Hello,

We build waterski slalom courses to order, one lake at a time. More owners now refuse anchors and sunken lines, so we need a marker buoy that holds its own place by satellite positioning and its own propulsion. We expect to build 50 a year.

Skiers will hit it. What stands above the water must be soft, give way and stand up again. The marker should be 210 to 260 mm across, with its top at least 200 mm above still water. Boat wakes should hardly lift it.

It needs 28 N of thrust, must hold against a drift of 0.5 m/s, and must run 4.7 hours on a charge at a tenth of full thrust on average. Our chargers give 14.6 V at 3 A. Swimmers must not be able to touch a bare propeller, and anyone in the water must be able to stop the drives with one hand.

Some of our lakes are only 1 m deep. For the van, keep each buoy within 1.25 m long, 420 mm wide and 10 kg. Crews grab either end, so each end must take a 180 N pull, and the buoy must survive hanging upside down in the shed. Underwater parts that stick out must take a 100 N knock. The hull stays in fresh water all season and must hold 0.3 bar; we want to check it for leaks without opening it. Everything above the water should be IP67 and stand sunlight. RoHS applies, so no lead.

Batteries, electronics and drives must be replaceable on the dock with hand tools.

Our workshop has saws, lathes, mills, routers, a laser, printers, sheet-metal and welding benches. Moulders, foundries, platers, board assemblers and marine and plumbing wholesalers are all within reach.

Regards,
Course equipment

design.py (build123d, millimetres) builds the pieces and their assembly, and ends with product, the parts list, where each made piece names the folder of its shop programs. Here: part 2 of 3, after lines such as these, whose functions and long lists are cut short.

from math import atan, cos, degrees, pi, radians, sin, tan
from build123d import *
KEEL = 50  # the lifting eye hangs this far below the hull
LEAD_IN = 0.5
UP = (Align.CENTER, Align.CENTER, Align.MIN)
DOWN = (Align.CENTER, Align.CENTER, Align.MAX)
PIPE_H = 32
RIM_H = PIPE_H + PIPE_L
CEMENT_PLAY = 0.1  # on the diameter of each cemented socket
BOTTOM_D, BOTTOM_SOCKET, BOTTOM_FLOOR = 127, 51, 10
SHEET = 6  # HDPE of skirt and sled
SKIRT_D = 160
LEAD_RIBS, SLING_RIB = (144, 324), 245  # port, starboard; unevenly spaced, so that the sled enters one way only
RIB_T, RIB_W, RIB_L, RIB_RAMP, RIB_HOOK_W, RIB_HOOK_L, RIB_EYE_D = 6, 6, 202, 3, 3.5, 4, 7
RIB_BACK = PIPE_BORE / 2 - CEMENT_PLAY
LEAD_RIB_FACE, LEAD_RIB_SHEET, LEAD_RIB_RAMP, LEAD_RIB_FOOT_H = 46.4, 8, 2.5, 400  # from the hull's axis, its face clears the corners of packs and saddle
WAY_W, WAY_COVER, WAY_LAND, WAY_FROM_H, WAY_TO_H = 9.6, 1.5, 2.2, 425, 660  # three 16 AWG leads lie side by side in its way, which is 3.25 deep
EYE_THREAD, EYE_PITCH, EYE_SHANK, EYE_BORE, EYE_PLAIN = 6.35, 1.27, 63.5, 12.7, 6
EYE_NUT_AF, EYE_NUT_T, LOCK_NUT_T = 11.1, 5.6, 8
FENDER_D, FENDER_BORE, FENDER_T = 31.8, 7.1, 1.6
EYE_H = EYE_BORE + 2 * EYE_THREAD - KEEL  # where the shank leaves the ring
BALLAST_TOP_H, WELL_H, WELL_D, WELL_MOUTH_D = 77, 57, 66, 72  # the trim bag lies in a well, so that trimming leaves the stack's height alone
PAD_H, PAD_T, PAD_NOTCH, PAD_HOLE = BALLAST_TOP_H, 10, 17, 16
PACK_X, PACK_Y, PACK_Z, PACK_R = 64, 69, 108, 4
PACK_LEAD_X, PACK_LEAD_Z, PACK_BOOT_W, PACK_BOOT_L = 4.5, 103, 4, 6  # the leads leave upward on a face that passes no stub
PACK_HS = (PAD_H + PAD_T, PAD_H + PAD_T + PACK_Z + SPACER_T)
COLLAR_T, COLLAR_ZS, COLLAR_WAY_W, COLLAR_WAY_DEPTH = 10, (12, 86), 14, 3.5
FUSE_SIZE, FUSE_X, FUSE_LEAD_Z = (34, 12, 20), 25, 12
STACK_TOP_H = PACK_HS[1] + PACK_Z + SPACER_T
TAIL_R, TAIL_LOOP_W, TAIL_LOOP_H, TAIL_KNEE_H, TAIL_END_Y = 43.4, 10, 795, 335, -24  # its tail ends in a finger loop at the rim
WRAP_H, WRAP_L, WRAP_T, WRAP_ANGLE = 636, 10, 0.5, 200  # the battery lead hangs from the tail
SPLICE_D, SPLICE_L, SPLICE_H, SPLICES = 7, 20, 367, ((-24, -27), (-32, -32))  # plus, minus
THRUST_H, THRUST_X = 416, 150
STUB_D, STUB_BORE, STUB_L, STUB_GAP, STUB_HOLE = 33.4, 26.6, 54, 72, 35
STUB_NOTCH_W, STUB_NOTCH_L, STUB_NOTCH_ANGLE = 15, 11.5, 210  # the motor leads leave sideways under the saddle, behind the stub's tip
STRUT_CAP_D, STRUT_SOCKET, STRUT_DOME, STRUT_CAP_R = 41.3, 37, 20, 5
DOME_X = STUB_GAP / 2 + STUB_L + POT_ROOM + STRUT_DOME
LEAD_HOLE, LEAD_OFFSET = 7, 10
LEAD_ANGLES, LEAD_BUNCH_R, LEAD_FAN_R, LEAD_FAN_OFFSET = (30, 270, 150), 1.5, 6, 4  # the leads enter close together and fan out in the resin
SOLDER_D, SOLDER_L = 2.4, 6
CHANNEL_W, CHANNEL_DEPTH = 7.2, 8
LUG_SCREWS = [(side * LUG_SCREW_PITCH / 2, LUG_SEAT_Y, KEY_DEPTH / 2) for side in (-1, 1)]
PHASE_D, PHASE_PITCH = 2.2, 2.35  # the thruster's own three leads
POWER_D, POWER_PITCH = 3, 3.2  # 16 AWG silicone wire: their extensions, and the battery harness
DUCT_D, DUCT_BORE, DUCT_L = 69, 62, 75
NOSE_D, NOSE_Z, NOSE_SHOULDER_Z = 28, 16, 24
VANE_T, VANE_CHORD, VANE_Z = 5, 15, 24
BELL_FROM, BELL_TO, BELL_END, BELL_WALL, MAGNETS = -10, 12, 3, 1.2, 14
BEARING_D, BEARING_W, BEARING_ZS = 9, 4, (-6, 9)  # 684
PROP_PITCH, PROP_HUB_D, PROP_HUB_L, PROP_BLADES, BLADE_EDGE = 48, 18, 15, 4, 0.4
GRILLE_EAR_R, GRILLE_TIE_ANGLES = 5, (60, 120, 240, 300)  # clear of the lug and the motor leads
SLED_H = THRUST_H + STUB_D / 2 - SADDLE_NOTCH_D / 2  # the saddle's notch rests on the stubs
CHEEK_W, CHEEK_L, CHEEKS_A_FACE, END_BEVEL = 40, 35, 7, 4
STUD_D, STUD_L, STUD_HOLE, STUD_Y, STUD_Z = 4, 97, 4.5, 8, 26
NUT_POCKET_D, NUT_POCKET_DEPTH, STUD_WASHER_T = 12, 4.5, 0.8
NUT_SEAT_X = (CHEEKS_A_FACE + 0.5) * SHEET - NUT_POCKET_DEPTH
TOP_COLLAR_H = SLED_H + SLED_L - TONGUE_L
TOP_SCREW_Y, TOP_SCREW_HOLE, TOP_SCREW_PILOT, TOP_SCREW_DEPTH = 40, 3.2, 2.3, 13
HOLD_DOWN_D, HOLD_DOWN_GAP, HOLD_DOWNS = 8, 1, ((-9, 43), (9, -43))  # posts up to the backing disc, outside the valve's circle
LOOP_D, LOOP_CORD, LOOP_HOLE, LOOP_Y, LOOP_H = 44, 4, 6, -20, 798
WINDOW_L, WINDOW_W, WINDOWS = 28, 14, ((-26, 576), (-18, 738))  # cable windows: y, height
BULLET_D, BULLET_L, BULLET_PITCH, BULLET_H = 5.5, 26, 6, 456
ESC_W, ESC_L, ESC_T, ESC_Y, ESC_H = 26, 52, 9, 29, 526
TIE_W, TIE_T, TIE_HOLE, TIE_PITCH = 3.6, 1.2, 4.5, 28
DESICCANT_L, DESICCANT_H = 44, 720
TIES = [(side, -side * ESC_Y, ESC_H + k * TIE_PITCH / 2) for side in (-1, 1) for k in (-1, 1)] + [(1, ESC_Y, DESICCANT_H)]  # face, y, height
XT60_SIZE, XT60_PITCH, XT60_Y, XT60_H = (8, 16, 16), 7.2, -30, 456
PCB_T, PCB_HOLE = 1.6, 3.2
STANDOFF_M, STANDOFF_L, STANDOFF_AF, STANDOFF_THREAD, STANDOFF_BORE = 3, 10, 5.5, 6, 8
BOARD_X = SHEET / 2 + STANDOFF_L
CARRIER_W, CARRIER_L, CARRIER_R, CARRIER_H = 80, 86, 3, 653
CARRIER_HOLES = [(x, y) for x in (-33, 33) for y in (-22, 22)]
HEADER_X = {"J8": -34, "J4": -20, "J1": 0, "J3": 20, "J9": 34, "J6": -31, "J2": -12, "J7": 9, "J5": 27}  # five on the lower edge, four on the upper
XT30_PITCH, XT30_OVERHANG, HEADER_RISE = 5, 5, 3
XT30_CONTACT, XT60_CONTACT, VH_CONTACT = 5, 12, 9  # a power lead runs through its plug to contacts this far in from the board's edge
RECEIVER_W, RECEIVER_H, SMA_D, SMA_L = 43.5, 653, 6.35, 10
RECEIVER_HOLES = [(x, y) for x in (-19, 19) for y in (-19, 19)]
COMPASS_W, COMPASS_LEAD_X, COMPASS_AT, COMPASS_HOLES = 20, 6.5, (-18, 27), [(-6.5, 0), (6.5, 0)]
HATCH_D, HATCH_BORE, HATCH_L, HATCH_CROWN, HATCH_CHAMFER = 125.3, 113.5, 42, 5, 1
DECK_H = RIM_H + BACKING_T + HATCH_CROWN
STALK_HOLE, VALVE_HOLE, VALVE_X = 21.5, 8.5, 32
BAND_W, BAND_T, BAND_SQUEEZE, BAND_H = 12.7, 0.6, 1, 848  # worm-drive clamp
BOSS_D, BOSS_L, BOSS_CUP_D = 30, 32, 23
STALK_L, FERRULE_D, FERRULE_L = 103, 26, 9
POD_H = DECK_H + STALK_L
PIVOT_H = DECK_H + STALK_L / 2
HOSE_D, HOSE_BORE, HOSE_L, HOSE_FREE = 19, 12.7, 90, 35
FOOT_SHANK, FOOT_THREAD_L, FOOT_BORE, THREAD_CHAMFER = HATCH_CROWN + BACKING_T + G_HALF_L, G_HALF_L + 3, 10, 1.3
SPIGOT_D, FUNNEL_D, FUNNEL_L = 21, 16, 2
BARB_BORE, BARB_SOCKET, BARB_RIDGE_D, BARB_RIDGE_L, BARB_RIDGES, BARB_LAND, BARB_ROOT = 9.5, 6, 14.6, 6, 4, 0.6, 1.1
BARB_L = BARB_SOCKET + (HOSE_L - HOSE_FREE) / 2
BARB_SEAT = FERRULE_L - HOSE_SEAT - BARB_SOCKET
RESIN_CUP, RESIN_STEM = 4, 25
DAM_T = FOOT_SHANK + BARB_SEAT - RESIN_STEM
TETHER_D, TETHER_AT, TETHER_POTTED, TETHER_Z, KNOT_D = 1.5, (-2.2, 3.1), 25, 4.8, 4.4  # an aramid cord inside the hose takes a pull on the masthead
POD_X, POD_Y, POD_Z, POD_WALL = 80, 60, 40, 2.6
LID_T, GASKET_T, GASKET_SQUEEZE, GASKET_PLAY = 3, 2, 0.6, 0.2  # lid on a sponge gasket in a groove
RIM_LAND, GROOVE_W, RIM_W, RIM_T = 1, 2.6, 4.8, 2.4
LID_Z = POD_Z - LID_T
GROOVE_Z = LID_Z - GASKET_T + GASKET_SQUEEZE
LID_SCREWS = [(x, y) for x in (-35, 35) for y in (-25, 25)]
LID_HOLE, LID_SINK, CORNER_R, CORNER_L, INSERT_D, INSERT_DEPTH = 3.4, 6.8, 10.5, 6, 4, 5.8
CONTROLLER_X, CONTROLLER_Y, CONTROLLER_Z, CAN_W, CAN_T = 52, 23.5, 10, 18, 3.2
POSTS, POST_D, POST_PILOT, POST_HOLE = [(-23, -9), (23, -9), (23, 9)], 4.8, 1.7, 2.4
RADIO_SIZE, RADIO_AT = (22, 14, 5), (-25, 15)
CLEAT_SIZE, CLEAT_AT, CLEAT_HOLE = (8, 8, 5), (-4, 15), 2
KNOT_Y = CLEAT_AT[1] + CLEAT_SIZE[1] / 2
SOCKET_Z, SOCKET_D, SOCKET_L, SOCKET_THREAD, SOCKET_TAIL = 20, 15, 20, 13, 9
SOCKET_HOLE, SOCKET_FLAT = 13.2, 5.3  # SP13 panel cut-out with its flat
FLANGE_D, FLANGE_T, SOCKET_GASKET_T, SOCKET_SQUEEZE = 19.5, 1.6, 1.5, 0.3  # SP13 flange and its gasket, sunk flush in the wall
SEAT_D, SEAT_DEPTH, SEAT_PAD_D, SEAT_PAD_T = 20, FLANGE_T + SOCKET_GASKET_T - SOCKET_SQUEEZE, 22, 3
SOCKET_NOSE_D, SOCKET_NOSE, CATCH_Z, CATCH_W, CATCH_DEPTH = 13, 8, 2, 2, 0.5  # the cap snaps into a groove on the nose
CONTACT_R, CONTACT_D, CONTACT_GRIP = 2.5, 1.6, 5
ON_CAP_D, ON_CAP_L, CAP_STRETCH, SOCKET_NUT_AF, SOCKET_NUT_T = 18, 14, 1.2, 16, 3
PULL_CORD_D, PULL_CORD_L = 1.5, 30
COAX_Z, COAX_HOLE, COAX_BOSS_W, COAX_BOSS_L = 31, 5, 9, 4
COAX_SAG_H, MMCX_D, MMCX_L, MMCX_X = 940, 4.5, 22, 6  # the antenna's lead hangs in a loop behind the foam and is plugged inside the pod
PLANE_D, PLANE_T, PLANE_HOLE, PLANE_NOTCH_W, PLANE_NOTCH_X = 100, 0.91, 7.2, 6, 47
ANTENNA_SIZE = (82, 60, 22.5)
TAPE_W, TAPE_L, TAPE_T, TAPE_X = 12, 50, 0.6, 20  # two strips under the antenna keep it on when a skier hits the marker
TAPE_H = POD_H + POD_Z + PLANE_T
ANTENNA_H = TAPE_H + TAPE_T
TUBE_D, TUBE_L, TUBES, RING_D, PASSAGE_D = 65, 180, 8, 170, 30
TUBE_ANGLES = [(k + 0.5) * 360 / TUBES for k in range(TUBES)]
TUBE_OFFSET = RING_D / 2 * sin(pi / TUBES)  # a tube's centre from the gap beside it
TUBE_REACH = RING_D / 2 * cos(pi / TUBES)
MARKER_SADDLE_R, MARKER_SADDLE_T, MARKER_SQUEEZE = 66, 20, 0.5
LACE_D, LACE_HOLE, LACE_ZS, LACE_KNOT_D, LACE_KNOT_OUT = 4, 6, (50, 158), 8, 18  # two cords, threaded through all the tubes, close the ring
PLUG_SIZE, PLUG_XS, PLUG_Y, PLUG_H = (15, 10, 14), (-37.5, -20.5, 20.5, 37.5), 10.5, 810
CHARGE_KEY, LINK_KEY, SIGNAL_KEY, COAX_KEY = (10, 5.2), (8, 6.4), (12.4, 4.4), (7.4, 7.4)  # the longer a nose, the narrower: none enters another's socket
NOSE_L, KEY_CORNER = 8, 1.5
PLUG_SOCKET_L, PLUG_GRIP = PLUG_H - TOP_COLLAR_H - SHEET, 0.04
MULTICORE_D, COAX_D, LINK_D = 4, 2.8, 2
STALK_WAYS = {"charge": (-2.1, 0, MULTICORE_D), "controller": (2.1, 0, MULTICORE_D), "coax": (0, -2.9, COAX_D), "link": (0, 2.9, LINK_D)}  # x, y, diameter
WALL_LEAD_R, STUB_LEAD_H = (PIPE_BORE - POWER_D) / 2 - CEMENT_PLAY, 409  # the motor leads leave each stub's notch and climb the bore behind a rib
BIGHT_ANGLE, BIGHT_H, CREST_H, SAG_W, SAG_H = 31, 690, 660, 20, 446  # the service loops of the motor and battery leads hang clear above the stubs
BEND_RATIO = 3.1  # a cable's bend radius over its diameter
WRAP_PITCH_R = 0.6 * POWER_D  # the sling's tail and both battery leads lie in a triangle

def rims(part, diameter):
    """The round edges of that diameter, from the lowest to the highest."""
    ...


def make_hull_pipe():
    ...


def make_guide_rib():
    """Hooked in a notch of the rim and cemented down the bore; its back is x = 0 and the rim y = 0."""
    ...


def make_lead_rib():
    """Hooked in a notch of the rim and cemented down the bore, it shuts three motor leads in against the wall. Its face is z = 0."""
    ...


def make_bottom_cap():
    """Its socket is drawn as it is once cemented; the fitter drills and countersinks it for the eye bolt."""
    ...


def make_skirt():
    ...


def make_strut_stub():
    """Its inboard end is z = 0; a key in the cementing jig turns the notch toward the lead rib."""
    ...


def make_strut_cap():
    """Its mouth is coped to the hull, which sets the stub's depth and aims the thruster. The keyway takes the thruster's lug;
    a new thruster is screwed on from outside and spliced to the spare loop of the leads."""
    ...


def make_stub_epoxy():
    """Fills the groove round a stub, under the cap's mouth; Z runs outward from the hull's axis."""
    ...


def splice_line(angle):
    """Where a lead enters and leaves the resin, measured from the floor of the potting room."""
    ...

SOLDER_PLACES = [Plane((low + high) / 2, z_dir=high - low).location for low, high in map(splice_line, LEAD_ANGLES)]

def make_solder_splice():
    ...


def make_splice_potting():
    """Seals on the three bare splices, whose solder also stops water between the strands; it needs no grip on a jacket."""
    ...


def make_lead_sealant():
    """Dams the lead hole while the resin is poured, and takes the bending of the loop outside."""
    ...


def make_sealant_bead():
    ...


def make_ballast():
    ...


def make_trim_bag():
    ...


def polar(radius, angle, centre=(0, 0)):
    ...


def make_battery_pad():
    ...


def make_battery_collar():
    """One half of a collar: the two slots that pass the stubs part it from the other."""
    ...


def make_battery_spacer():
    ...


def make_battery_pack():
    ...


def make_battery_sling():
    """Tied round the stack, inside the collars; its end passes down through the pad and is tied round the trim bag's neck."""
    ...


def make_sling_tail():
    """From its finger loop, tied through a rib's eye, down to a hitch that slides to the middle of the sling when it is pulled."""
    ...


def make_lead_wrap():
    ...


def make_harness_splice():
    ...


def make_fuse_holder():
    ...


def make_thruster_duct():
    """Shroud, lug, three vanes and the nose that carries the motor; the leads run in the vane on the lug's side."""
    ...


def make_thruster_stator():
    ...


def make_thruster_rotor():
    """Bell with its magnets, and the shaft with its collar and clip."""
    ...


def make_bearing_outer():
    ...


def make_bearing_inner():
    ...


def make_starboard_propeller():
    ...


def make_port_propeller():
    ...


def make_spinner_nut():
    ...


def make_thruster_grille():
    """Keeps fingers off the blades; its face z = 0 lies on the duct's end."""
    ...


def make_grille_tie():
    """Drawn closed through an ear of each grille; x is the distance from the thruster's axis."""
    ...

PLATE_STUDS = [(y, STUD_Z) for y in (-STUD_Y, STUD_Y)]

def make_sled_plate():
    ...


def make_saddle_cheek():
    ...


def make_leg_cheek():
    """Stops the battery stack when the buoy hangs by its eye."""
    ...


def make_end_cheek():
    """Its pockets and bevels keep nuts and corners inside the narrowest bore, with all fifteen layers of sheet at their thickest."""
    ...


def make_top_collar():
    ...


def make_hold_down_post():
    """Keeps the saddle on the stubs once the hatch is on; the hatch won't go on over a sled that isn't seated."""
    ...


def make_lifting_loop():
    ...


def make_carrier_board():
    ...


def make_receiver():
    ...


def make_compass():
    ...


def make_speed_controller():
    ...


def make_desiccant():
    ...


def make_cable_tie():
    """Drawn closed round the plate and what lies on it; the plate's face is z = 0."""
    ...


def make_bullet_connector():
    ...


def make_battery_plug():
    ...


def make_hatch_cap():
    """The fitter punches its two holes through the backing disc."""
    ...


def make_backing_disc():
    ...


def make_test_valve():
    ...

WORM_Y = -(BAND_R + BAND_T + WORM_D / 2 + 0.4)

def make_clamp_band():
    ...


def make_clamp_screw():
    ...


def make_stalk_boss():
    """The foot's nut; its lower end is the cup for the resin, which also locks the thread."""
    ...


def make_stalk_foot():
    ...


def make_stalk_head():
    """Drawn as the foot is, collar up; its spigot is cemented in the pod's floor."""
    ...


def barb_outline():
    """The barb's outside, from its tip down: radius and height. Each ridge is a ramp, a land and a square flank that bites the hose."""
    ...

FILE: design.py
def make_barb():
    """For 1/2-inch hose; an insert, so that the hose's seat in the collar can be bored"""
    with BuildPart() as barb:
        with BuildSketch(Plane.XZ):
            Polygon((BARB_BORE / 2, 0), *reversed(barb_outline()), (BARB_BORE / 2, BARB_L), align=None)
        revolve(axis=Axis.Z)
    return barb.part


def make_hose():
    with BuildPart() as hose:
        Cylinder(HOSE_D / 2, HOSE_L, align=UP)
        Hole(HOSE_BORE / 2)
    return hose.part


def make_stalk_sealant():
    """Gunned between the leads from the barb's socket; once cured, it is the floor on which the resin is poured with the hatch upside down"""
    with BuildPart() as dam:
        Cylinder(FOOT_BORE / 2, DAM_T, align=UP)
        for x, y, d in (*STALK_WAYS.values(), (*TETHER_AT, TETHER_D)):
            with Locations((x, y)):
                Hole(d / 2)
    return dam.part


def make_stalk_potting():
    """Keeps the hull sealed if the masthead is torn away, and anchors the tether's frayed end"""
    with BuildPart() as resin:
        Cylinder(BOSS_CUP_D / 2, RESIN_CUP, align=DOWN)
        Cylinder(FOOT_BORE / 2, RESIN_STEM, align=UP)
        for x, y, d in STALK_WAYS.values():
            with Locations((x, y)):
                Hole(d / 2)
        with Locations((*TETHER_AT, RESIN_STEM)):
            Hole(TETHER_D / 2, TETHER_POTTED)
    return resin.part


def make_tether_knot():
    with BuildPart() as knot:
        Cylinder(KNOT_D / 2, KNOT_D, align=UP)
        fillet(rims(knot, KNOT_D), 1)
    return knot.part


def plug_nose(key, grip=0.0):
    """Two cut corners set its polarity; the coax's is round, with a rib. The contacts are not drawn"""
    length, width = key
    with BuildSketch() as nose:
        if key == COAX_KEY:
            Circle((width + grip) / 2)
            with Locations((length / 2, 0)):
                Rectangle(2 * KEY_CORNER, KEY_CORNER)
        else:
            Rectangle(length + grip, width + grip)
            chamfer(nose.vertices().group_by(Axis.X)[0], KEY_CORNER)
    return nose.sketch


def plug_body(key):
    nose = plug_nose(key, PLUG_GRIP)
    with BuildPart() as plug:
        Box(*PLUG_SIZE, align=UP)
        extrude(nose, amount=-NOSE_L)
    return plug.part


def socket_body(key):
    """The plug's mate on the sled's lead; it stands on the top collar until the hatch is lifted"""
    nose = plug_nose(key)
    with BuildPart() as socket:
        Box(*PLUG_SIZE[:2], PLUG_SOCKET_L, align=DOWN)
        extrude(nose, amount=-NOSE_L, mode=Mode.SUBTRACT)
    return socket.part


def make_charge_plug():
    return plug_body(CHARGE_KEY)


def make_plug_socket():
    return socket_body(CHARGE_KEY)


def make_link_plug():
    return plug_body(LINK_KEY)


def make_link_socket():
    return socket_body(LINK_KEY)


def make_coax_plug():
    return plug_body(COAX_KEY)


def make_coax_socket():
    return socket_body(COAX_KEY)


def make_signal_plug():
    return plug_body(SIGNAL_KEY)


def make_signal_socket():
    return socket_body(SIGNAL_KEY)


# ---------------------------------------------------------------- pod and marker

POD_EDGES = [(sx * POD_X / 2, sy * POD_Y / 2) for sx in (-1, 1) for sy in (-1, 1)]


def rim_outline(inset):
    """The line round the pod's rim, so far in from the outside; it passes inside the lid's screws."""
    with BuildSketch() as outline:
        Rectangle(POD_X - 2 * inset, POD_Y - 2 * inset)
        with Locations(POD_EDGES):
            Circle(CORNER_R + inset, mode=Mode.SUBTRACT)
    return outline.sketch


def socket_outline(play):
    """The charge socket's threaded tail, with the flat that keeps it from turning."""
    with BuildSketch() as outline:
        Circle((SOCKET_THREAD + play) / 2)
        with Locations((0, SOCKET_FLAT + play / 2)):
            Rectangle(SOCKET_THREAD, SOCKET_THREAD, align=(Align.CENTER, Align.MIN), mode=Mode.SUBTRACT)
    return outline.sketch


def make_pod_box():
    inner_x, inner_y, ledge = POD_X - 2 * POD_WALL, POD_Y - 2 * POD_WALL, RIM_W - POD_WALL
    groove, cut_out = rim_outline(RIM_LAND) - rim_outline(RIM_LAND + GROOVE_W), socket_outline(SOCKET_HOLE - SOCKET_THREAD)
    socket_wall = Plane((-POD_X / 2, 0, SOCKET_Z), x_dir=(0, -1, 0), z_dir=(-1, 0, 0))
    with BuildPart() as room:  # it narrows under the rim
        with Locations((0, 0, POD_WALL)):
            Box(inner_x, inner_y, LID_Z - RIM_T - POD_WALL, align=UP)
            chamfer(room.edges().group_by(Axis.Z)[-1], ledge)
            Box(inner_x - 2 * ledge, inner_y - 2 * ledge, LID_Z, align=UP)
    with BuildPart() as box:
        Box(POD_X, POD_Y, LID_Z, align=UP)
        add(room.part, mode=Mode.SUBTRACT)
        with Locations([(x, y, LID_Z - CORNER_L) for x, y in POD_EDGES]):  # corner bosses for the lid
            Cylinder(CORNER_R + RIM_W, CORNER_L, align=UP)
            Cone(0, CORNER_R + RIM_W, CORNER_R + RIM_W, align=DOWN)
        Box(POD_X, POD_Y, LID_Z, align=UP, mode=Mode.INTERSECT)
        with BuildSketch(Plane.XZ):  # boss that lengthens the coax's hole
            low = COAX_Z - COAX_BOSS_W / 2
            with Locations((inner_x / 2, 0)):
                Polygon((0, LID_Z), (-COAX_BOSS_L, LID_Z), (-COAX_BOSS_L, low), (0, low - COAX_BOSS_L), align=None)
        extrude(amount=COAX_BOSS_W / 2, both=True)
        with Locations(socket_wall), Locations((0, 0, -POD_WALL)):  # pad behind the socket's seat
            Cone(SEAT_PAD_D / 2, SEAT_PAD_D / 2 + SEAT_PAD_T, SEAT_PAD_T, align=DOWN)
        extrude(Pos(0, 0, GROOVE_Z) * groove, amount=GASKET_T, mode=Mode.SUBTRACT)
        with Locations([(x, y, LID_Z) for x, y in LID_SCREWS]):
            Hole(INSERT_D / 2, INSERT_DEPTH)
        with Locations([(x, y, CONTROLLER_Z) for x, y in POSTS]):  # posts for the controller
            Cylinder(POST_D / 2, CONTROLLER_Z - POD_WALL, align=DOWN)
            Hole(POST_PILOT / 2, CONTROLLER_Z - POD_WALL - 1)
        with Locations((*CLEAT_AT, POD_WALL)):  # cleat for the tether
            Box(*CLEAT_SIZE, align=UP)
        with Locations((TETHER_AT[0], CLEAT_AT[1], TETHER_Z)):
            Cylinder(CLEAT_HOLE / 2, CLEAT_SIZE[1], rotation=(90, 0, 0), mode=Mode.SUBTRACT)
        Hole((SPIGOT_D + 2 * CEMENT_PLAY) / 2)
        extrude(socket_wall * cut_out, amount=-POD_WALL - SEAT_PAD_T, mode=Mode.SUBTRACT)
        with Locations(socket_wall):
            Hole(SEAT_D / 2, SEAT_DEPTH)
        with Locations(Location((POD_X / 2, 0, COAX_Z), (0, 90, 0))):
            Hole(COAX_HOLE / 2, POD_WALL + COAX_BOSS_L)
    return box.part


def make_pod_gasket():
    frame = rim_outline(RIM_LAND + GASKET_PLAY) - rim_outline(RIM_LAND + GROOVE_W - GASKET_PLAY)
    with BuildPart() as gasket:
        extrude(frame, amount=GASKET_T)
    return gasket.part


def make_pod_lid():
    with BuildPart() as lid:
        Box(POD_X, POD_Y, LID_T, align=UP)
        with Locations([(x, y, LID_T) for x, y in LID_SCREWS]):
            CounterSinkHole(LID_HOLE / 2, LID_SINK / 2, counter_sink_angle=90)
    return lid.part


def make_ground_plane():
    with BuildPart() as plane:
        with BuildSketch():
            Circle(PLANE_D / 2)
            with Locations((PLANE_NOTCH_X + PLANE_NOTCH_W / 2, 0)):
                SlotOverall(2 * PLANE_NOTCH_W, PLANE_NOTCH_W, mode=Mode.SUBTRACT)  # for the coax
            with Locations(LID_SCREWS):
                Circle(PLANE_HOLE / 2, mode=Mode.SUBTRACT)  # over the lid's screws
        extrude(amount=PLANE_T)
    return plane.part


def make_antenna():
    with BuildPart() as antenna:
        Box(*ANTENNA_SIZE, align=UP)
    return antenna.part


def make_antenna_tape():
    with BuildPart() as tape:
        Box(TAPE_W, TAPE_L, TAPE_T, align=UP)
    return tape.part


def make_antenna_plug():
    """Its half on the antenna's lead passes the hole in the pod's wall."""
    with BuildPart() as pair:
        Cylinder(MMCX_D / 2, MMCX_L, align=UP)
        chamfer(rims(pair, MMCX_D), LEAD_IN)
    return pair.part


def make_controller():
    with BuildPart() as board:
        Box(CONTROLLER_X, CONTROLLER_Y, PCB_T, align=UP)
        with Locations(POSTS):
            Hole(POST_HOLE / 2)
        with Locations((0, 0, PCB_T)):
            Box(CAN_W, CAN_W, CAN_T, align=UP)
    return board.part


def make_radio():
    with BuildPart() as module:
        Box(*RADIO_SIZE, align=UP)
    return module.part


def make_charge_socket():
    """The panel's outer face is z = 0."""
    tail = socket_outline(0)
    with BuildPart() as socket:
        Cylinder(SOCKET_NOSE_D / 2, SOCKET_L + SOCKET_NOSE, align=UP)
        chamfer(rims(socket, SOCKET_NOSE_D)[-1], 2 * CATCH_DEPTH)
        with Locations((0, 0, SOCKET_L + CATCH_Z)):
            Cylinder(SOCKET_NOSE_D / 2, CATCH_W, align=UP, mode=Mode.SUBTRACT)
            Cylinder(SOCKET_NOSE_D / 2 - CATCH_DEPTH, CATCH_W, align=UP)
        Cylinder(SOCKET_D / 2, SOCKET_L, align=UP)
        Cylinder(FLANGE_D / 2, FLANGE_T, align=DOWN)
        extrude(tail, amount=-SOCKET_TAIL)
        with Locations((0, 0, -SOCKET_TAIL)), PolarLocations(CONTACT_R, 4, start_angle=45):
            Cylinder(CONTACT_D / 2, 3, align=DOWN)  # solder cups
        with Locations((0, 0, SOCKET_L + SOCKET_NOSE)), PolarLocations(CONTACT_R, 4, start_angle=45):
            Hole(CONTACT_D / 2, SOCKET_NOSE - 1)
    return socket.part


def make_blank_cap():
    """Seals the socket while the buoy is off. It is stretched over the nose, and its rounded bead snaps into the groove there"""
    bore = SOCKET_NOSE_D - CAP_STRETCH
    with BuildPart() as cap:
        Cylinder(ON_CAP_D / 2, ON_CAP_L, align=UP)
        Cylinder(bore / 2, SOCKET_NOSE + 1, align=UP, mode=Mode.SUBTRACT)
        chamfer(rims(cap, bore)[0], LEAD_IN)
        with Locations((0, 0, CATCH_Z + CATCH_W / 2)):
            Torus((bore + CATCH_W) / 2 - CATCH_DEPTH, CATCH_W / 2)
    return cap.part


def make_on_cap():
    """Its two linked pins switch the buoy on; one pull on its cord draws it off. The key that lines them up is not drawn"""
    blank = make_blank_cap()
    with BuildPart() as cap:
        add(blank)
        with Locations((0, 0, SOCKET_NOSE + 1)), PolarLocations(CONTACT_R, 2, start_angle=45):
            Cylinder(CONTACT_D / 2, CONTACT_GRIP + 1, align=DOWN)
    return cap.part


def make_socket_gasket():
    with BuildPart() as gasket:
        Cylinder(FLANGE_D / 2, SOCKET_GASKET_T, align=UP)
        Hole(SOCKET_THREAD / 2)
    return gasket.part


def make_coax_sealant():
    """Bonds to the coax's PVC jacket and to the wall, and takes a pull on the cable"""
    with BuildPart() as plug:
        Cylinder(COAX_HOLE / 2, POD_WALL + COAX_BOSS_L, align=DOWN)
        Hole(COAX_D / 2)
    return plug.part


LACE_AT, LACE_WAY = polar(TUBE_OFFSET * sin(pi / TUBES), -180 / TUBES), polar(1, 90 - 180 / TUBES)  # the chord between a tube's two neighbours


def make_marker_tube():
    """The lacing needle pierces it"""
    with BuildPart() as tube:
        Cylinder(TUBE_D / 2, TUBE_L, align=UP)
        with Locations([Plane((*LACE_AT, z), z_dir=LACE_WAY) for z in LACE_ZS]):
            Hole(LACE_HOLE / 2)
    return tube.part


def make_notched_tube():
    """With its mirror image it leaves a round passage to the charge socket."""
    plain = make_marker_tube()
    with BuildPart() as tube:
        add(plain)
        with Locations((0, -TUBE_OFFSET, STALK_L + SOCKET_Z)):
            Cylinder(PASSAGE_D / 2, 2 * TUBE_D, rotation=(0, 90, 0), mode=Mode.SUBTRACT)
    return tube.part


def make_aft_notched_tube():
    fore = make_notched_tube()
    with BuildPart() as tube:
        add(fore)
        mirror(about=Plane.XZ, mode=Mode.REPLACE)
    return tube.part


def make_marker_saddle():
    """Two layers are glued to four tubes and to the pod's long side. The laces draw them against it, and the ground plane keeps them from rising"""
    with BuildPart() as saddle:
        with BuildSketch():
            Circle(MARKER_SADDLE_R)
            with Locations((0, POD_Y / 2 - MARKER_SQUEEZE)):
                Rectangle(2 * TUBE_REACH, RING_D, align=(Align.CENTER, Align.MIN), mode=Mode.INTERSECT)
            with Locations([polar(RING_D / 2, angle) for angle in TUBE_ANGLES]):
                Circle(TUBE_D / 2, mode=Mode.SUBTRACT)
            Rectangle(2 * (TUBE_REACH - TUBE_D / 2) + LACE_KNOT_D, RING_D, mode=Mode.INTERSECT)
        extrude(amount=MARKER_SADDLE_T)
    return saddle.part


def make_marker_lace():
    """Knotted in the groove opposite the charge socket; with the lower one untied, the tubes part there to reach the valve"""
    taut = TUBE_REACH - ((LACE_HOLE - LACE_D) / 2 + MARKER_SQUEEZE) / cos(pi / TUBES)  # it bears on the inner side of each hole
    corners = [Vector(polar(taut, k * 360 / TUBES)) for k in range(TUBES)]
    with BuildPart() as lace:
        with BuildLine() as way:
            FilletPolyline(*corners, radius=LACE_D, close=True)
        with BuildSketch(Plane((corners[0] + corners[1]) / 2, z_dir=corners[1] - corners[0])):
            Circle(LACE_D / 2)
        sweep(path=way.wire())
        with Locations(Location(corners[0], (0, 90, 0))):
            Cylinder(LACE_D / 4, LACE_KNOT_OUT, align=UP)  # its ends, squeezed between two tubes
            with Locations((0, 0, LACE_KNOT_OUT)):
                Sphere(LACE_KNOT_D / 2)
    return lace.part


# ---------------------------------------------------------------- fasteners


def make_eye_bolt():
    ring = (EYE_BORE + EYE_THREAD) / 2
    with BuildPart() as bolt:
        Cylinder(EYE_THREAD / 2, EYE_SHANK, align=UP)
        chamfer(rims(bolt, EYE_THREAD)[-1], 0.6)
        Cylinder(EYE_THREAD / 2 - 0.2, EYE_THREAD / 2, align=DOWN)
        with Locations((0, 0, -ring - EYE_THREAD / 2)):
            Torus(ring, EYE_THREAD / 2, rotation=(90, 0, 0))
    return bolt.part


def make_fender_washer():
    with BuildPart() as washer:
        Cylinder(FENDER_D / 2, FENDER_T, align=UP)
        Hole(FENDER_BORE / 2)
    return washer.part


def hexagon_nut(thread, flats, height):
    with BuildPart() as nut:
        Cylinder(0.59 * flats, height, align=UP)
        chamfer(nut.edges().filter_by(GeomType.CIRCLE), 0.08 * flats)
        with BuildSketch():
            RegularPolygon(flats / 2, 6, major_radius=False)
        extrude(amount=height, mode=Mode.INTERSECT)
        Hole(thread / 2)
    return nut.part


def pan_screw(thread, length, head, height, point=0.0):
    with BuildPart() as screw:
        Cylinder(head / 2, height, align=UP)
        fillet(rims(screw, head)[-1], 0.5 * height)
        Cylinder(thread / 2, length - point, align=DOWN)
        if point:
            with Locations((0, 0, point - length)):
                Cone(0.1 * thread, thread / 2, point, align=DOWN)
        with Locations((0, 0, height)), PolarLocations(0, 2, angular_range=180):
            Box(0.55 * head, 0.13 * head, 0.55 * height, align=DOWN, mode=Mode.SUBTRACT)
    return screw.part


def make_eye_nut():
    return hexagon_nut(EYE_THREAD, EYE_NUT_AF, EYE_NUT_T)


def make_lock_nut():
    return hexagon_nut(EYE_THREAD, EYE_NUT_AF, LOCK_NUT_T)


def make_stud_nut():
    hexagon = hexagon_nut(STUD_D, 7, 3.2)
    with BuildPart() as nut:
        add(hexagon)
        with Locations((0, 0, 3.2)):
            Cone(3.3, 2.8, 1.8, align=UP)  # the crown with its nylon ring
        Hole(STUD_D / 2)
    return nut.part


def make_stud_washer():
    with BuildPart() as washer:
        Cylinder(4.5, STUD_WASHER_T, align=UP)
        Hole(2.15)
    return washer.part


def make_socket_nut():
    return hexagon_nut(SOCKET_THREAD, SOCKET_NUT_AF, SOCKET_NUT_T)


def make_lug_screw():
    return pan_screw(2.2, 13, 4.2, 1.8, point=1.8)


def make_controller_screw():
    return pan_screw(2.2, 6.5, 4.2, 1.8, point=1.8)


def make_collar_screw():
    return pan_screw(2.9, 16, 5.5, 2.4, point=2.3)


def make_board_screw():
    return pan_screw(STANDOFF_M, 8, 5.6, 2.4)


def make_saddle_stud():
    with BuildPart() as stud:
        Cylinder(STUD_D / 2, STUD_L, align=DOWN)
        chamfer(rims(stud, STUD_D), 0.45)
    return stud.part


def make_standoff():
    with BuildPart() as standoff:
        with BuildSketch():
            RegularPolygon(STANDOFF_AF / 2, 6, major_radius=False)
        extrude(amount=STANDOFF_L)
        Cylinder(STANDOFF_M / 2, STANDOFF_THREAD, align=DOWN)
        with Locations((0, 0, STANDOFF_L)):
            Hole(STANDOFF_M / 2, STANDOFF_BORE)
    return standoff.part


def make_lid_screw():
    with BuildPart() as screw:
        Cone(1.5, 3.36, 1.86, align=DOWN)
        Cylinder(1.5, 8, align=DOWN)
        with BuildSketch():
            RegularPolygon(1, 6, major_radius=False)
        extrude(amount=-1.3, mode=Mode.SUBTRACT)
    return screw.part


def make_lid_insert():
    with BuildPart() as insert:
        Cylinder(INSERT_D / 2, 4, align=DOWN)
        Hole(1.5)
    return insert.part


# ---------------------------------------------------------------- places and leads

SIDES = (-1, 1)  # port, starboard
FLIP = Rot(180, 0, 0)


def point(x, y, h):
    return [x, y, KEEL + h]


def at(h, x=0, y=0):
    return Pos(*point(x, y, h))


def facing(side, x, h, y=0):
    """Upright at x on that side of the bow line, with its Z pointing outboard."""
    return at(h, side * x, y) * Rot(0, 0, 90 - 90 * side) * Plane.YZ.location


def thruster(side):
    return at(THRUST_H, side * THRUST_X) * Rot(-90, 0, 0) * Rot(0, 0, 90 - 90 * side)


def dome(side):
    return facing(-side, -DOME_X, THRUST_H)


def lead(d, finish, *corners):
    """A cable through corners (x, y, height), each rounded to its least bend radius."""
    corners = [Vector(*c) for c in corners]
    ways = [(b - a).normalized() for a, b in zip(corners, corners[1:])]
    stations = [(corners[0], ways[0])]
    for corner, before, after in zip(corners[1:], ways, ways[1:]):
        half = radians(before.get_angle(after)) / 2
        radius = BEND_RATIO * d
        if half > 0.01:
            stations.append((corner - before * radius * tan(half), before))
        if half > 0.4:
            stations.append((corner + (after - before).normalized() * radius * (1 / cos(half) - 1), (before + after).normalized()))
        stations.append((corner + after * radius * tan(half), after))
    stations.append((corners[-1], ways[-1]))
    return {"d": d, "finish": finish, "through": [["masthead" if p.Z > PIVOT_H else "hull", point(*p), list(way)] for p, way in stations]}


def motor_leads(side):
    """The thruster's own leads run round a spare loop to the splices. Their extensions leave the stub by its notch, climb the way behind a rib,
    and hang from its top in a loop that lets the sled rise out of the hull."""
    turned = lambda x, y, h: (side * x, side * y, h)
    rib = lambda out, along, h: turned(*polar(along, LEAD_RIBS[1] + 90, polar(out, LEAD_RIBS[1])), h)
    for k, row, angle, colour in zip((1, 0, -1), (1, -1, 0), LEAD_ANGLES, ("yellow", "blue", "green")):
        low, high = [Vector(DOME_X - STRUT_DOME - p.Z, -p.X, THRUST_H + p.Y) for p in splice_line(angle)]
        middle, bare = (low + high) / 2, (high - low).normalized() * SOLDER_L / 2
        shift = k * PHASE_PITCH
        rise, fall, crest = DOME_X - 6.5, DOME_X + (1 - abs(k)) * PHASE_PITCH, THRUST_H + 36 + shift
        outside = [(THRUST_X - NOSE_D / 4, VANE_Z + shift, THRUST_H), (rise, VANE_Z + shift, THRUST_H), (rise, VANE_Z + shift, crest), (fall, low.Y, crest), (fall, low.Y, low.Z), low, middle - bare]
        yield lead(PHASE_D, f"{colour} plastic", *[(side * x, y, h) for x, y, h in outside])
        along = row * POWER_PITCH
        level, lean, bight = STUB_LEAD_H + along, LEAD_RIB_FACE - POWER_D, BIGHT_H + along
        hang = polar(WALL_LEAD_R - 1, LEAD_RIBS[1] - BIGHT_ANGLE - degrees(1.1 * along / WALL_LEAD_R))
        x, y = (SHEET + BULLET_D) / 2, -ESC_Y - row * BULLET_PITCH
        yield lead(POWER_D, f"{colour} silicone", *[turned(*p) for p in (middle + bare, high + bare, (STUB_GAP / 2 + STUB_L / 2, 0, level), (STUB_GAP / 2 + STUB_NOTCH_L - POWER_D, 0, level))],
                   rib(WALL_LEAD_R, along, level), rib(WALL_LEAD_R, along, WAY_TO_H + POWER_D), rib(lean, along, WAY_TO_H + 5 * POWER_D), rib(lean, along, bight),
                   turned(*hang, bight), turned(*hang, ESC_H + ESC_L), turned(x + SAG_W, y, SAG_H + SAG_W), turned(x + SAG_W, y, SAG_H), turned(x, y, SAG_H), turned(x, y, BULLET_H))
        yield lead(POWER_D, f"{colour} silicone", turned(x, y, BULLET_H + BULLET_L), turned((SHEET + ESC_T) / 2, y, ESC_H - ESC_L / 2))

HEADER_OUT = -(BOARD_X + PCB_T + HEADER_RISE)  # x of the carrier's sockets
LOWER_EDGE_H, UPPER_EDGE_H = CARRIER_H - CARRIER_L / 2, CARRIER_H + CARRIER_L / 2
XT60_X = -(SHEET + XT60_SIZE[0]) / 2
WRAP_AT = polar(WRAP_PITCH_R, WRAP_ANGLE, polar(TAIL_R, SLING_RIB))


def battery_leads():
    """The Y-harness, fused at each pack; it rises beside the sling's tail and hangs from it by a loop. Then its way on to J1."""
    plus, minus = XT60_Y + XT60_PITCH / 2, XT60_Y - XT60_PITCH / 2
    fuse, over = STACK_TOP_H + FUSE_LEAD_Z, STACK_TOP_H + 39
    for side, pack_h in zip((1, -1), PACK_HS):
        x, face, end, out = side * PACK_LEAD_X, side * (PACK_Y + POWER_D) / 2, side * FUSE_SIZE[0] / 2, pack_h + PACK_LEAD_Z
        holder, back = side * FUSE_X, -end - side * 10
        red, black = [(at_x + way * POWER_D / 2, at_y) for (at_x, at_y), way in zip(SPLICES, (side, -side))]
        yield lead(POWER_D, "red silicone", (x, face, out), (x, face, fuse), (holder, face, fuse), (holder, end, fuse))
        yield lead(POWER_D, "red silicone", (holder, -end, fuse), (holder, back, fuse), (holder, back, over + 4), (*red, over + 4), (*red, SPLICE_H))
        yield lead(POWER_D, "black silicone", (-x, face, out), (-x, face, over - 5 - 3 * side), (*black, over - 5 - 3 * side), (*black, SPLICE_H))
    for splice, turn, down, y, finish in zip(SPLICES, (-60, 60), ((-36.5, -26.4), (-37.5, -32)), (plus, minus), ("red silicone", "black silicone")):
        up = polar(WRAP_PITCH_R, WRAP_ANGLE + turn, WRAP_AT)
        yield lead(POWER_D, finish, (*splice, SPLICE_H + SPLICE_L), (*splice, SPLICE_H + SPLICE_L + 8), (*up, THRUST_H + 10), (*up, CREST_H), (*down, CREST_H), (*down, SAG_H), (XT60_X, y, SAG_H), (XT60_X, y, XT60_H))
        yield lead(POWER_D, finish, (XT60_X, y, XT60_H + 2 * XT60_SIZE[2]), (XT60_X, y, ESC_H - TIE_PITCH), (HEADER_OUT - 1, y - XT60_Y, WINDOWS[0][1]), (HEADER_OUT - 1, y - XT60_Y, LOWER_EDGE_H + XT60_CONTACT))


def controller_leads(side, power, signal):
    """From a speed controller to its two headers; the starboard ones cross through the lower window."""
    x, window = side * (SHEET + ESC_T) / 2, WINDOWS[0][1]
    for y, d, finish, end in ((-HEADER_X[power] + XT30_PITCH / 2, POWER_D, "red silicone", LOWER_EDGE_H + XT30_CONTACT),
                              (-HEADER_X[power] - XT30_PITCH / 2, POWER_D, "black silicone", LOWER_EDGE_H + XT30_CONTACT), (-HEADER_X[signal], LINK_D, "white plastic", LOWER_EDGE_H)):
        start = -side * max(abs(y), ESC_Y - ESC_W / 2 + 2)  # each leaves the controller's end
        yield lead(d, finish, (x, start, ESC_H + ESC_L / 2), (x, start, window - 4), (HEADER_OUT, y, window + 8), (HEADER_OUT, y, end))


def sled_leads():
    """From the four sockets, each with a fold that lets it rise clear of the rim, and from receiver and compass to the carrier."""
    charge, link, coax, control = PLUG_XS
    start, window, sma = PLUG_H - PLUG_SOCKET_L, WINDOWS[1][1], BOARD_X + PCB_T + HEADER_RISE + 0.5
    header = lambda name, h, shift=0: (HEADER_OUT, shift - HEADER_X[name], h)
    low, high = UPPER_EDGE_H + 10, TOP_COLLAR_H - 10
    fold = lambda x, up, top: [(x, PLUG_Y, start), (x, PLUG_Y, low), (*up, low), (*up, top)]
    yield lead(MULTICORE_D, "navy blue plastic", *fold(charge, (-28, 39), high), header("J2", high, 4), header("J2", UPPER_EDGE_H - VH_CONTACT, 4))
    yield lead(LINK_D, "navy blue plastic", *fold(link, (-28, -4), high), header("J2", high, -4), header("J2", UPPER_EDGE_H - VH_CONTACT, -4))
    yield lead(COAX_D, "black plastic", *fold(coax, (36, 27), high), (sma, 0, high), (sma, 0, RECEIVER_H + RECEIVER_W / 2 + SMA_L))
    yield lead(MULTICORE_D, "navy blue plastic", *fold(control, (36, -22), window), header("J7", window), header("J7", UPPER_EDGE_H))
    yield lead(POWER_D, "grey plastic", (sma, -11, RECEIVER_H + RECEIVER_W / 2), (sma, -11, UPPER_EDGE_H), (sma, -25, window - 20), (sma, -25, window), header("J5", window), header("J5", UPPER_EDGE_H))
    x, y, h = COMPASS_AT[0] + COMPASS_LEAD_X, COMPASS_AT[1] - COMPASS_W / 2, TOP_COLLAR_H + SHEET + STANDOFF_L + PCB_T + 1
    yield lead(LINK_D, "grey plastic", (x, y, h), (x, PLUG_Y, h), (x, PLUG_Y, TOP_COLLAR_H - 10), header("J6", window + 8), header("J6", UPPER_EDGE_H))


def masthead_leads():
    """From the four plugs up through resin and hose, and out under the controller; the tether runs beside them to its cleat."""
    plug_top, fan, floor, socket = PLUG_H + PLUG_SIZE[2], RIM_H - BOSS_L - 4, POD_H + CONTROLLER_Z - 2.2, POD_H + SOCKET_Z
    cups, wall, coax = SOCKET_TAIL + 3 - POD_X / 2, POD_Y / 2 - POD_WALL - 2.4, POD_H + COAX_Z

    def stalk(name, low, high):
        x, y, _ = STALK_WAYS[name]
        return [(x, y, h) for h in (low, PIVOT_H - HOSE_FREE / 2, PIVOT_H + HOSE_FREE / 2, high)]

    x = STALK_WAYS["charge"][0]
    yield lead(MULTICORE_D, "navy blue plastic", (PLUG_XS[0] - 2.5, PLUG_Y, plug_top + 1), *stalk("charge", fan, floor), (x, -wall, floor), (x + 22, -wall, socket), (x + 22, 0, socket), (cups, 0, socket))
    x, pads = STALK_WAYS["controller"][0], POD_H + CONTROLLER_Z + PCB_T + MULTICORE_D / 2
    yield lead(MULTICORE_D, "navy blue plastic", (PLUG_XS[3] + 2.5, PLUG_Y, plug_top + 1), *stalk("controller", fan, floor - 1), (x + 3.5, wall, floor + 1.5), (x - 24.5, wall, pads), (x - 24.5, 9, pads))
    y, entry = STALK_WAYS["coax"][1], ANTENNA_H + 3 * COAX_D
    out, notch = POD_X / 2 + BEND_RATIO * COAX_D, PLANE_NOTCH_X + PLANE_NOTCH_W / 2
    yield lead(COAX_D, "black plastic", (PLUG_XS[2] - 5, PLUG_Y - 3, plug_top), *stalk("coax", fan - 2, floor - 2.5), (32, y, floor - 2.5), (26, -17, coax), (-5, -18, coax), (-5, 0, coax), (MMCX_X, 0, coax))
    yield lead(COAX_D, "black plastic", (MMCX_X + MMCX_L, 0, coax), (out, 0, coax), (out - 4, -16, POD_H), (out - 4, -16, COAX_SAG_H), (out + 10, 2, COAX_SAG_H), (out + 10, 2, POD_H),
               (notch + 1.5, 1.2, coax), (notch + 1.5, 1.2, entry), (ANTENNA_SIZE[0] / 2, 0, entry))
    y = STALK_WAYS["link"][1]
    yield lead(LINK_D, "navy blue plastic", (PLUG_XS[1], PLUG_Y + 3, plug_top), *stalk("link", fan - 2, floor - 1.6), (cups - 1, y, floor - 1.6), (cups - 1, y - 1, socket - 2.5))
    anchor, cleat = DECK_H - FOOT_SHANK + RESIN_STEM - TETHER_POTTED, POD_H + TETHER_Z
    yield lead(TETHER_D, "yellow fabric", *[(*TETHER_AT, h) for h in (anchor, PIVOT_H - HOSE_FREE / 2, PIVOT_H + HOSE_FREE / 2, cleat)], (TETHER_AT[0], KNOT_Y, cleat))
    x, y = RADIO_AT
    yield lead(1, "grey plastic", (x - 6, y - 3, POD_H + POD_WALL + RADIO_SIZE[2]), (x - 6, y - 3, pads - 1.4), (x + 1, y - 9, pads - 1.5))


def pull_cord():
    """The ON cap's own lanyard lies in the passage, where a finger hooks it at the mouth"""
    end, socket = -POD_X / 2 - SOCKET_L - ON_CAP_L, POD_H + SOCKET_Z
    top, floor = socket - ON_CAP_D / 2 + PULL_CORD_D, socket - PASSAGE_D / 2 + 2 * PULL_CORD_D
    half = [(end, 1, top), (end - PULL_CORD_L / 2, 5, floor), (end - PULL_CORD_L, 5, floor)]
    return lead(PULL_CORD_D, "#b5443a fabric", *half, *[(x, -y, h) for x, y, h in reversed(half)])


def names(piece, count, first=1):
    return [f"{piece}-{n}" for n in range(first, first + count)]


def thread(male, d, pitch, start, end):
    return {"male": male, "d": d, "pitch": pitch, "from": [0, 0, start], "to": [0, 0, end]}


if __name__ == "__main__":
    carrier, receiver = facing(-1, BOARD_X, CARRIER_H), facing(1, BOARD_X, RECEIVER_H)
    compass = at(TOP_COLLAR_H + SHEET + STANDOFF_L, *COMPASS_AT)
    board_holes = [board * Pos(*hole) for board, holes in ((carrier, CARRIER_HOLES), (receiver, RECEIVER_HOLES), (compass, COMPASS_HOLES)) for hole in holes]
    socket = facing(-1, POD_X / 2, POD_H + SOCKET_Z)
    ring = [at(DECK_H, *polar(RING_D / 2, a)) * Rot(0, 0, a - TUBE_ANGLES[3]) for a in TUBE_ANGLES]
    collar_top = TOP_COLLAR_H + SHEET
    charge, link, coax, signal = [at(PLUG_H, x, PLUG_Y) for x in PLUG_XS]

    def copies(make, places):
        piece = make()
        return [place * piece for place in places]

    assembly = Compound(children=[
        at(PIPE_H) * make_hull_pipe(),  # Hull pipe-1
        at(RIM_H) * Rot(0, 0, SLING_RIB) * Pos(RIB_BACK, RIB_T / 2) * Rot(90, 0, 0) * make_guide_rib(),  # Guide rib-1
        *copies(make_lead_rib, [Rot(0, 0, a) * facing(1, LEAD_RIB_FACE, RIM_H) for a in LEAD_RIBS]),  # Lead rib
        at(0) * make_bottom_cap(),  # Bottom cap-1
        at(-SHEET) * make_skirt(),  # Skirt-1
        at(EYE_H) * make_eye_bolt(),  # Eye bolt-1
        at(-SHEET - FENDER_T - EYE_NUT_T) * make_eye_nut(),  # Eye nut-1
        *copies(make_fender_washer, [at(-SHEET - FENDER_T), at(BOTTOM_FLOOR)]),  # Fender washer
        *copies(make_sealant_bead, [at(0) * FLIP, at(BOTTOM_FLOOR)]),  # Sealant bead
        at(BOTTOM_FLOOR + FENDER_T) * make_lock_nut(),  # Lock nut-1
        at(BOTTOM_FLOOR) * make_ballast(),  # Ballast-1
        at(WELL_H) * make_trim_bag(),  # Trim bag-1
        at(PAD_H) * make_battery_pad(),  # Battery pad-1
        *copies(make_battery_pack, [at(h) * Rot(0, 0, a) for h, a in zip(PACK_HS, (0, 180))]),  # Battery pack
        *copies(make_battery_spacer, [at(h + PACK_Z) for h in PACK_HS]),  # Battery spacer
        *copies(make_battery_collar, [at(h + z) * Rot(0, 0, a) for h in PACK_HS for z in COLLAR_ZS for a in (0, 180)]),  # Battery collar
        at(PACK_HS[0]) * make_battery_sling(),  # Battery sling-1
        at(0) * make_sling_tail(),  # Sling tail-1
        at(WRAP_H, *WRAP_AT) * make_lead_wrap(),  # Lead wrap-1
        *copies(make_harness_splice, [at(SPLICE_H, *xy) for xy in SPLICES]),  # Harness splice
        *copies(make_fuse_holder, [at(STACK_TOP_H, s * FUSE_X) * Rot(0, 0, 90) for s in SIDES]),  # Fuse holder
        *copies(make_strut_stub, [facing(s, STUB_GAP / 2, THRUST_H) for s in SIDES]),  # Strut stub
        *copies(make_stub_epoxy, [facing(s, 0, THRUST_H) for s in SIDES]),  # Stub epoxy
        *copies(make_strut_cap, [dome(s) for s in SIDES]),  # Strut cap
        *copies(make_lug_screw, [dome(s) * Location(seat, (90, 0, 0)) for s in SIDES for seat in LUG_SCREWS]),  # Lug screw
        *copies(make_lead_sealant, [dome(s) * Pos(0, LEAD_OFFSET, CHANNEL_DEPTH) for s in SIDES]),  # Lead sealant
        *copies(make_solder_splice, [dome(s) * Pos(0, 0, STRUT_DOME) * place for s in SIDES for place in SOLDER_PLACES]),  # Solder splice
        *copies(make_splice_potting, [dome(s) * Pos(0, 0, STRUT_DOME) for s in SIDES]),  # Splice potting
        *copies(make_thruster_duct, [thruster(s) for s in SIDES]),  # Thruster duct
        *copies(make_thruster_stator, [thruster(s) for s in SIDES]),  # Thruster stator
        *copies(make_thruster_rotor, [thruster(s) for s in SIDES]),  # Thruster rotor
        *copies(make_bearing_outer, [thruster(s) * Pos(0, 0, z) for s in SIDES for z in BEARING_ZS]),  # Bearing outer ring
        *copies(make_bearing_inner, [thruster(s) * Pos(0, 0, z) for s in SIDES for z in BEARING_ZS]),  # Bearing inner ring
        thruster(-1) * Pos(0, 0, BELL_FROM) * make_port_propeller(),  # Port propeller-1
        thruster(1) * Pos(0, 0, BELL_FROM) * make_starboard_propeller(),  # Starboard propeller-1
        *copies(make_spinner_nut, [thruster(s) * Pos(0, 0, BELL_FROM - PROP_HUB_L) for s in SIDES]),  # Spinner nut
        *copies(make_thruster_grille, [thruster(s) * place for s in SIDES for place in (Pos(0, 0, DUCT_L / 2), Pos(0, 0, -DUCT_L / 2) * FLIP)]),  # Thruster grille
        *copies(make_grille_tie, [thruster(s) * Rot(0, 0, a) for s in SIDES for a in GRILLE_TIE_ANGLES]),  # Grille tie
        facing(1, -SHEET / 2, SLED_H) * make_sled_plate(),  # Sled plate-1
        *copies(make_leg_cheek, [facing(s, SHEET / 2, SLED_H) for s in SIDES]),  # Leg cheek
        *copies(make_saddle_cheek, [facing(s, (k + 0.5) * SHEET, SLED_H) for s in SIDES for k in range(1, CHEEKS_A_FACE - 1)]),  # Saddle cheek
        *copies(make_end_cheek, [facing(s, (CHEEKS_A_FACE - 0.5) * SHEET, SLED_H) for s in SIDES]),  # End cheek
        *copies(make_saddle_stud, [facing(1, STUD_L / 2, SLED_H + z, y) for y, z in PLATE_STUDS]),  # Saddle stud
        *copies(make_stud_washer, [facing(s, NUT_SEAT_X, SLED_H + z, y) for s in SIDES for y, z in PLATE_STUDS]),  # Stud washer
        *copies(make_stud_nut, [facing(s, NUT_SEAT_X + STUD_WASHER_T, SLED_H + z, y) * Rot(0, 0, 30) for s in SIDES for y, z in PLATE_STUDS]),  # Stud nut
        at(TOP_COLLAR_H) * make_top_collar(),  # Top collar-1
        *copies(make_hold_down_post, [at(collar_top, *xy) for xy in HOLD_DOWNS]),  # Hold-down post
        *copies(make_collar_screw, [*[at(collar_top, 0, s * TOP_SCREW_Y) for s in SIDES], *[at(TOP_COLLAR_H, *xy) * FLIP for xy in HOLD_DOWNS]]),  # Collar screw
        at(LOOP_H + LOOP_D / 2 - (LOOP_HOLE - LOOP_CORD) / 2, 0, LOOP_Y) * Rot(90, 0, 0) * make_lifting_loop(),  # Lifting loop-1
        *copies(make_standoff, [place * Pos(0, 0, -STANDOFF_L) for place in board_holes]),  # Standoff
        carrier * make_carrier_board(),  # Carrier board-1
        receiver * make_receiver(),  # Receiver-1
        compass * make_compass(),  # Compass-1
        *copies(make_board_screw, [place * Pos(0, 0, PCB_T) for place in board_holes]),  # Board screw
        *copies(make_speed_controller, [facing(s, SHEET / 2, ESC_H, -s * ESC_Y) for s in SIDES]),  # Speed controller
        facing(1, SHEET / 2, DESICCANT_H, ESC_Y) * make_desiccant(),  # Desiccant-1
        *copies(make_cable_tie, [facing(s, SHEET / 2, h, y) for s, y, h in TIES]),  # Cable tie
        *copies(make_bullet_connector, [at(BULLET_H, s * (SHEET + BULLET_D) / 2, -s * ESC_Y - k * BULLET_PITCH) for s in SIDES for k in (-1, 0, 1)]),  # Bullet connector
        *copies(make_battery_plug, [at(XT60_H + k * XT60_SIZE[2], XT60_X, XT60_Y) for k in (0, 1)]),  # Battery plug
        charge * make_plug_socket(),  # Plug socket-1
        link * make_link_socket(),  # Link socket-1
        coax * make_coax_socket(),  # Coax socket-1
        signal * make_signal_socket(),  # Signal socket-1
        charge * make_charge_plug(),  # Charge plug-1
        link * make_link_plug(),  # Link plug-1
        coax * make_coax_plug(),  # Coax plug-1
        signal * make_signal_plug(),  # Signal plug-1
        at(DECK_H - HATCH_L) * make_hatch_cap(),  # Hatch cap-1
        at(RIM_H) * make_backing_disc(),  # Backing disc-1
        at(RIM_H, VALVE_X) * make_test_valve(),  # Test valve-1
        at(BAND_H) * make_clamp_band(),  # Clamp band-1
        facing(1, 0, BAND_H, WORM_Y) * make_clamp_screw(),  # Clamp screw-1
        at(RIM_H - BOSS_L) * make_stalk_boss(),  # Stalk boss-1
        at(DECK_H) * make_stalk_foot(),  # Stalk foot-1
        at(DECK_H - FOOT_SHANK) * make_stalk_potting(),  # Stalk potting-1
        at(DECK_H + BARB_SEAT - DAM_T) * make_stalk_sealant(),  # Stalk sealant-1
        *copies(make_barb, [at(DECK_H + BARB_SEAT), at(POD_H - BARB_SEAT) * FLIP]),  # Barb
        at(PIVOT_H - HOSE_L / 2) * make_hose(),  # Hose-1
        at(POD_H) * FLIP * make_stalk_head(),  # Stalk head-1
        at(POD_H) * make_pod_box(),  # Pod box-1
        at(POD_H + TETHER_Z, TETHER_AT[0], KNOT_Y) * Rot(-90, 0, 0) * make_tether_knot(),  # Tether knot-1
        *copies(make_lid_insert, [at(POD_H + LID_Z, *xy) for xy in LID_SCREWS]),  # Lid insert
        at(POD_H + POD_WALL, *RADIO_AT) * make_radio(),  # Radio-1
        at(POD_H + CONTROLLER_Z) * make_controller(),  # Controller-1
        *copies(make_controller_screw, [at(POD_H + CONTROLLER_Z + PCB_T, *xy) for xy in POSTS]),  # Controller screw
        socket * make_charge_socket(),  # Charge socket-1
        socket * Pos(0, 0, -SEAT_DEPTH) * make_socket_gasket(),  # Socket gasket-1
        socket * Pos(0, 0, -POD_WALL - SEAT_PAD_T - SOCKET_NUT_T) * make_socket_nut(),  # Socket nut-1
        socket * Pos(0, 0, SOCKET_L) * make_on_cap(),  # ON cap-1
        Pos(-SKIRT_D / 2, 0, ON_CAP_L) * FLIP * make_blank_cap(),  # Blank cap-1
        facing(1, MMCX_X, POD_H + COAX_Z) * make_antenna_plug(),  # Antenna plug-1
        facing(1, POD_X / 2, POD_H + COAX_Z) * make_coax_sealant(),  # Coax sealant-1
        at(POD_H + GROOVE_Z) * make_pod_gasket(),  # Pod gasket-1
        at(POD_H + LID_Z) * make_pod_lid(),  # Pod lid-1
        *copies(make_lid_screw, [at(POD_H + POD_Z, *xy) for xy in LID_SCREWS]),  # Lid screw
        at(POD_H + POD_Z) * make_ground_plane(),  # Ground plane-1
        *copies(make_antenna_tape, [at(TAPE_H, s * TAPE_X) for s in SIDES]),  # Antenna tape
        at(ANTENNA_H) * make_antenna(),  # Antenna-1
        *copies(make_marker_saddle, [at(POD_H + k * MARKER_SADDLE_T) * Rot(0, 0, a) for a in (0, 180) for k in (0, 1)]),  # Marker saddle
        *copies(make_marker_tube, ring[:3] + ring[5:]),  # Marker tube
        ring[3] * make_notched_tube(),  # Notched tube-1
        at(DECK_H, *polar(RING_D / 2, TUBE_ANGLES[4])) * make_aft_notched_tube(),  # Aft notched tube-1
        *copies(make_marker_lace, [at(DECK_H + z) for z in LACE_ZS]),  # Marker lace
    ])

    THRUSTER = "ducted underwater thruster 12 V 90 W, 2828 brushless motor 500 KV, 60 mm propeller"
    CLAMP = "worm-drive hose clamp 105 to 127 mm, stainless"
    tubes = [*names("Marker tube", 3), "Notched tube-1", "Aft notched tube-1", *names("Marker tube", 3, 4)]  # in their order round the ring
    tied = ["Speed controller-1"] * 2 + ["Speed controller-2"] * 2 + ["Desiccant-1"]
    plugs = ["Charge plug-1", "Link plug-1", "Coax plug-1", "Signal plug-1"]
    sockets = ["Plug socket-1", "Link socket-1", "Coax socket-1", "Signal socket-1"]
    saddles, ribs, laces = names("Marker saddle", 4), ["Guide rib-1", *names("Lead rib", 2)], names("Marker lace", 2)
    ABOVE, BELOW = [0, 0, 1], [0, 0, -1]

    def put(what, way=None, travel=40, **more):
        return {"put": what if isinstance(what, list) else [what], **({"from": way, "travel": travel} if way else {}), **more}

    def turning(n):
        return [f"Thruster rotor-{n}", ("Port propeller-1", "Starboard propeller-1")[n - 1], f"Spinner nut-{n}", *names("Bearing inner ring", 2, 2 * n - 1)]

    def pod_steps(n, side):
        return [put([f"Thruster duct-{n}", f"Thruster stator-{n}", *names("Bearing outer ring", 2, 2 * n - 1), *turning(n)]),
                put(f"Thruster grille-{2 * n - 1}", [0, 1, 0]), put(f"Thruster grille-{2 * n}", [0, -1, 0]), put(names("Grille tie", 4, 4 * n - 3), in_place="tied"),
                put(f"Strut cap-{n}", [-side, 0, 0]), put(names("Lug screw", 2, 2 * n - 1), BELOW), put(names("Solder splice", 3, 3 * n - 2), [-side, 0, 0], 60),
                put(f"Lead sealant-{n}", in_place="poured"), put(f"Strut stub-{n}", [-side, 0, 0], 60), put(f"Splice potting-{n}", in_place="poured")]

    product = {
        "name": "Buoy-Bot spar, self-positioning slalom marker buoy",
        "yearly": 50,
        "pieces": {
            "Hull pipe": {"folder": "hull_pipe", "material": "PVC", "finish": "white plastic"},
            "Guide rib": {"folder": "guide_rib", "material": "PVC", "finish": "white plastic"},
            "Lead rib": {"folder": "lead_rib", "material": "PVC", "finish": "white plastic"},
            "Skirt": {"folder": "skirt", "material": "HDPE", "finish": "black plastic"},
            "Strut stub": {"folder": "strut_stub", "material": "PVC", "finish": "white plastic"},
            "Strut cap": {"folder": "strut_cap", "material": "PVC", "finish": "white plastic"},
            "Thruster grille": {"folder": "thruster_grille", "material": "ASA", "finish": "black plastic"},
            "Battery pad": {"folder": "battery_pad", "material": "foam", "finish": "dark grey foam"},
            "Battery collar": {"folder": "battery_collar", "material": "foam", "finish": "dark grey foam"},
            "Battery spacer": {"folder": "battery_spacer", "material": "foam", "finish": "dark grey foam"},
            "Sled plate": {"folder": "sled_plate", "material": "HDPE", "finish": "white plastic"},
            "Saddle cheek": {"folder": "saddle_cheek", "material": "HDPE", "finish": "white plastic"},
            "Leg cheek": {"folder": "leg_cheek", "material": "HDPE", "finish": "white plastic"},
            "End cheek": {"folder": "end_cheek", "material": "HDPE", "finish": "white plastic"},
            "Top collar": {"folder": "top_collar", "material": "HDPE", "finish": "white plastic"},
            "Hold-down post": {"folder": "hold_down_post", "material": "acetal (POM)", "finish": "white plastic"},
            "Carrier board": {"folder": "carrier_board", "material": "FR4", "finish": "green"},
            "Backing disc": {"folder": "backing_disc", "material": "PVC", "finish": "#d5d0c0 plastic"},
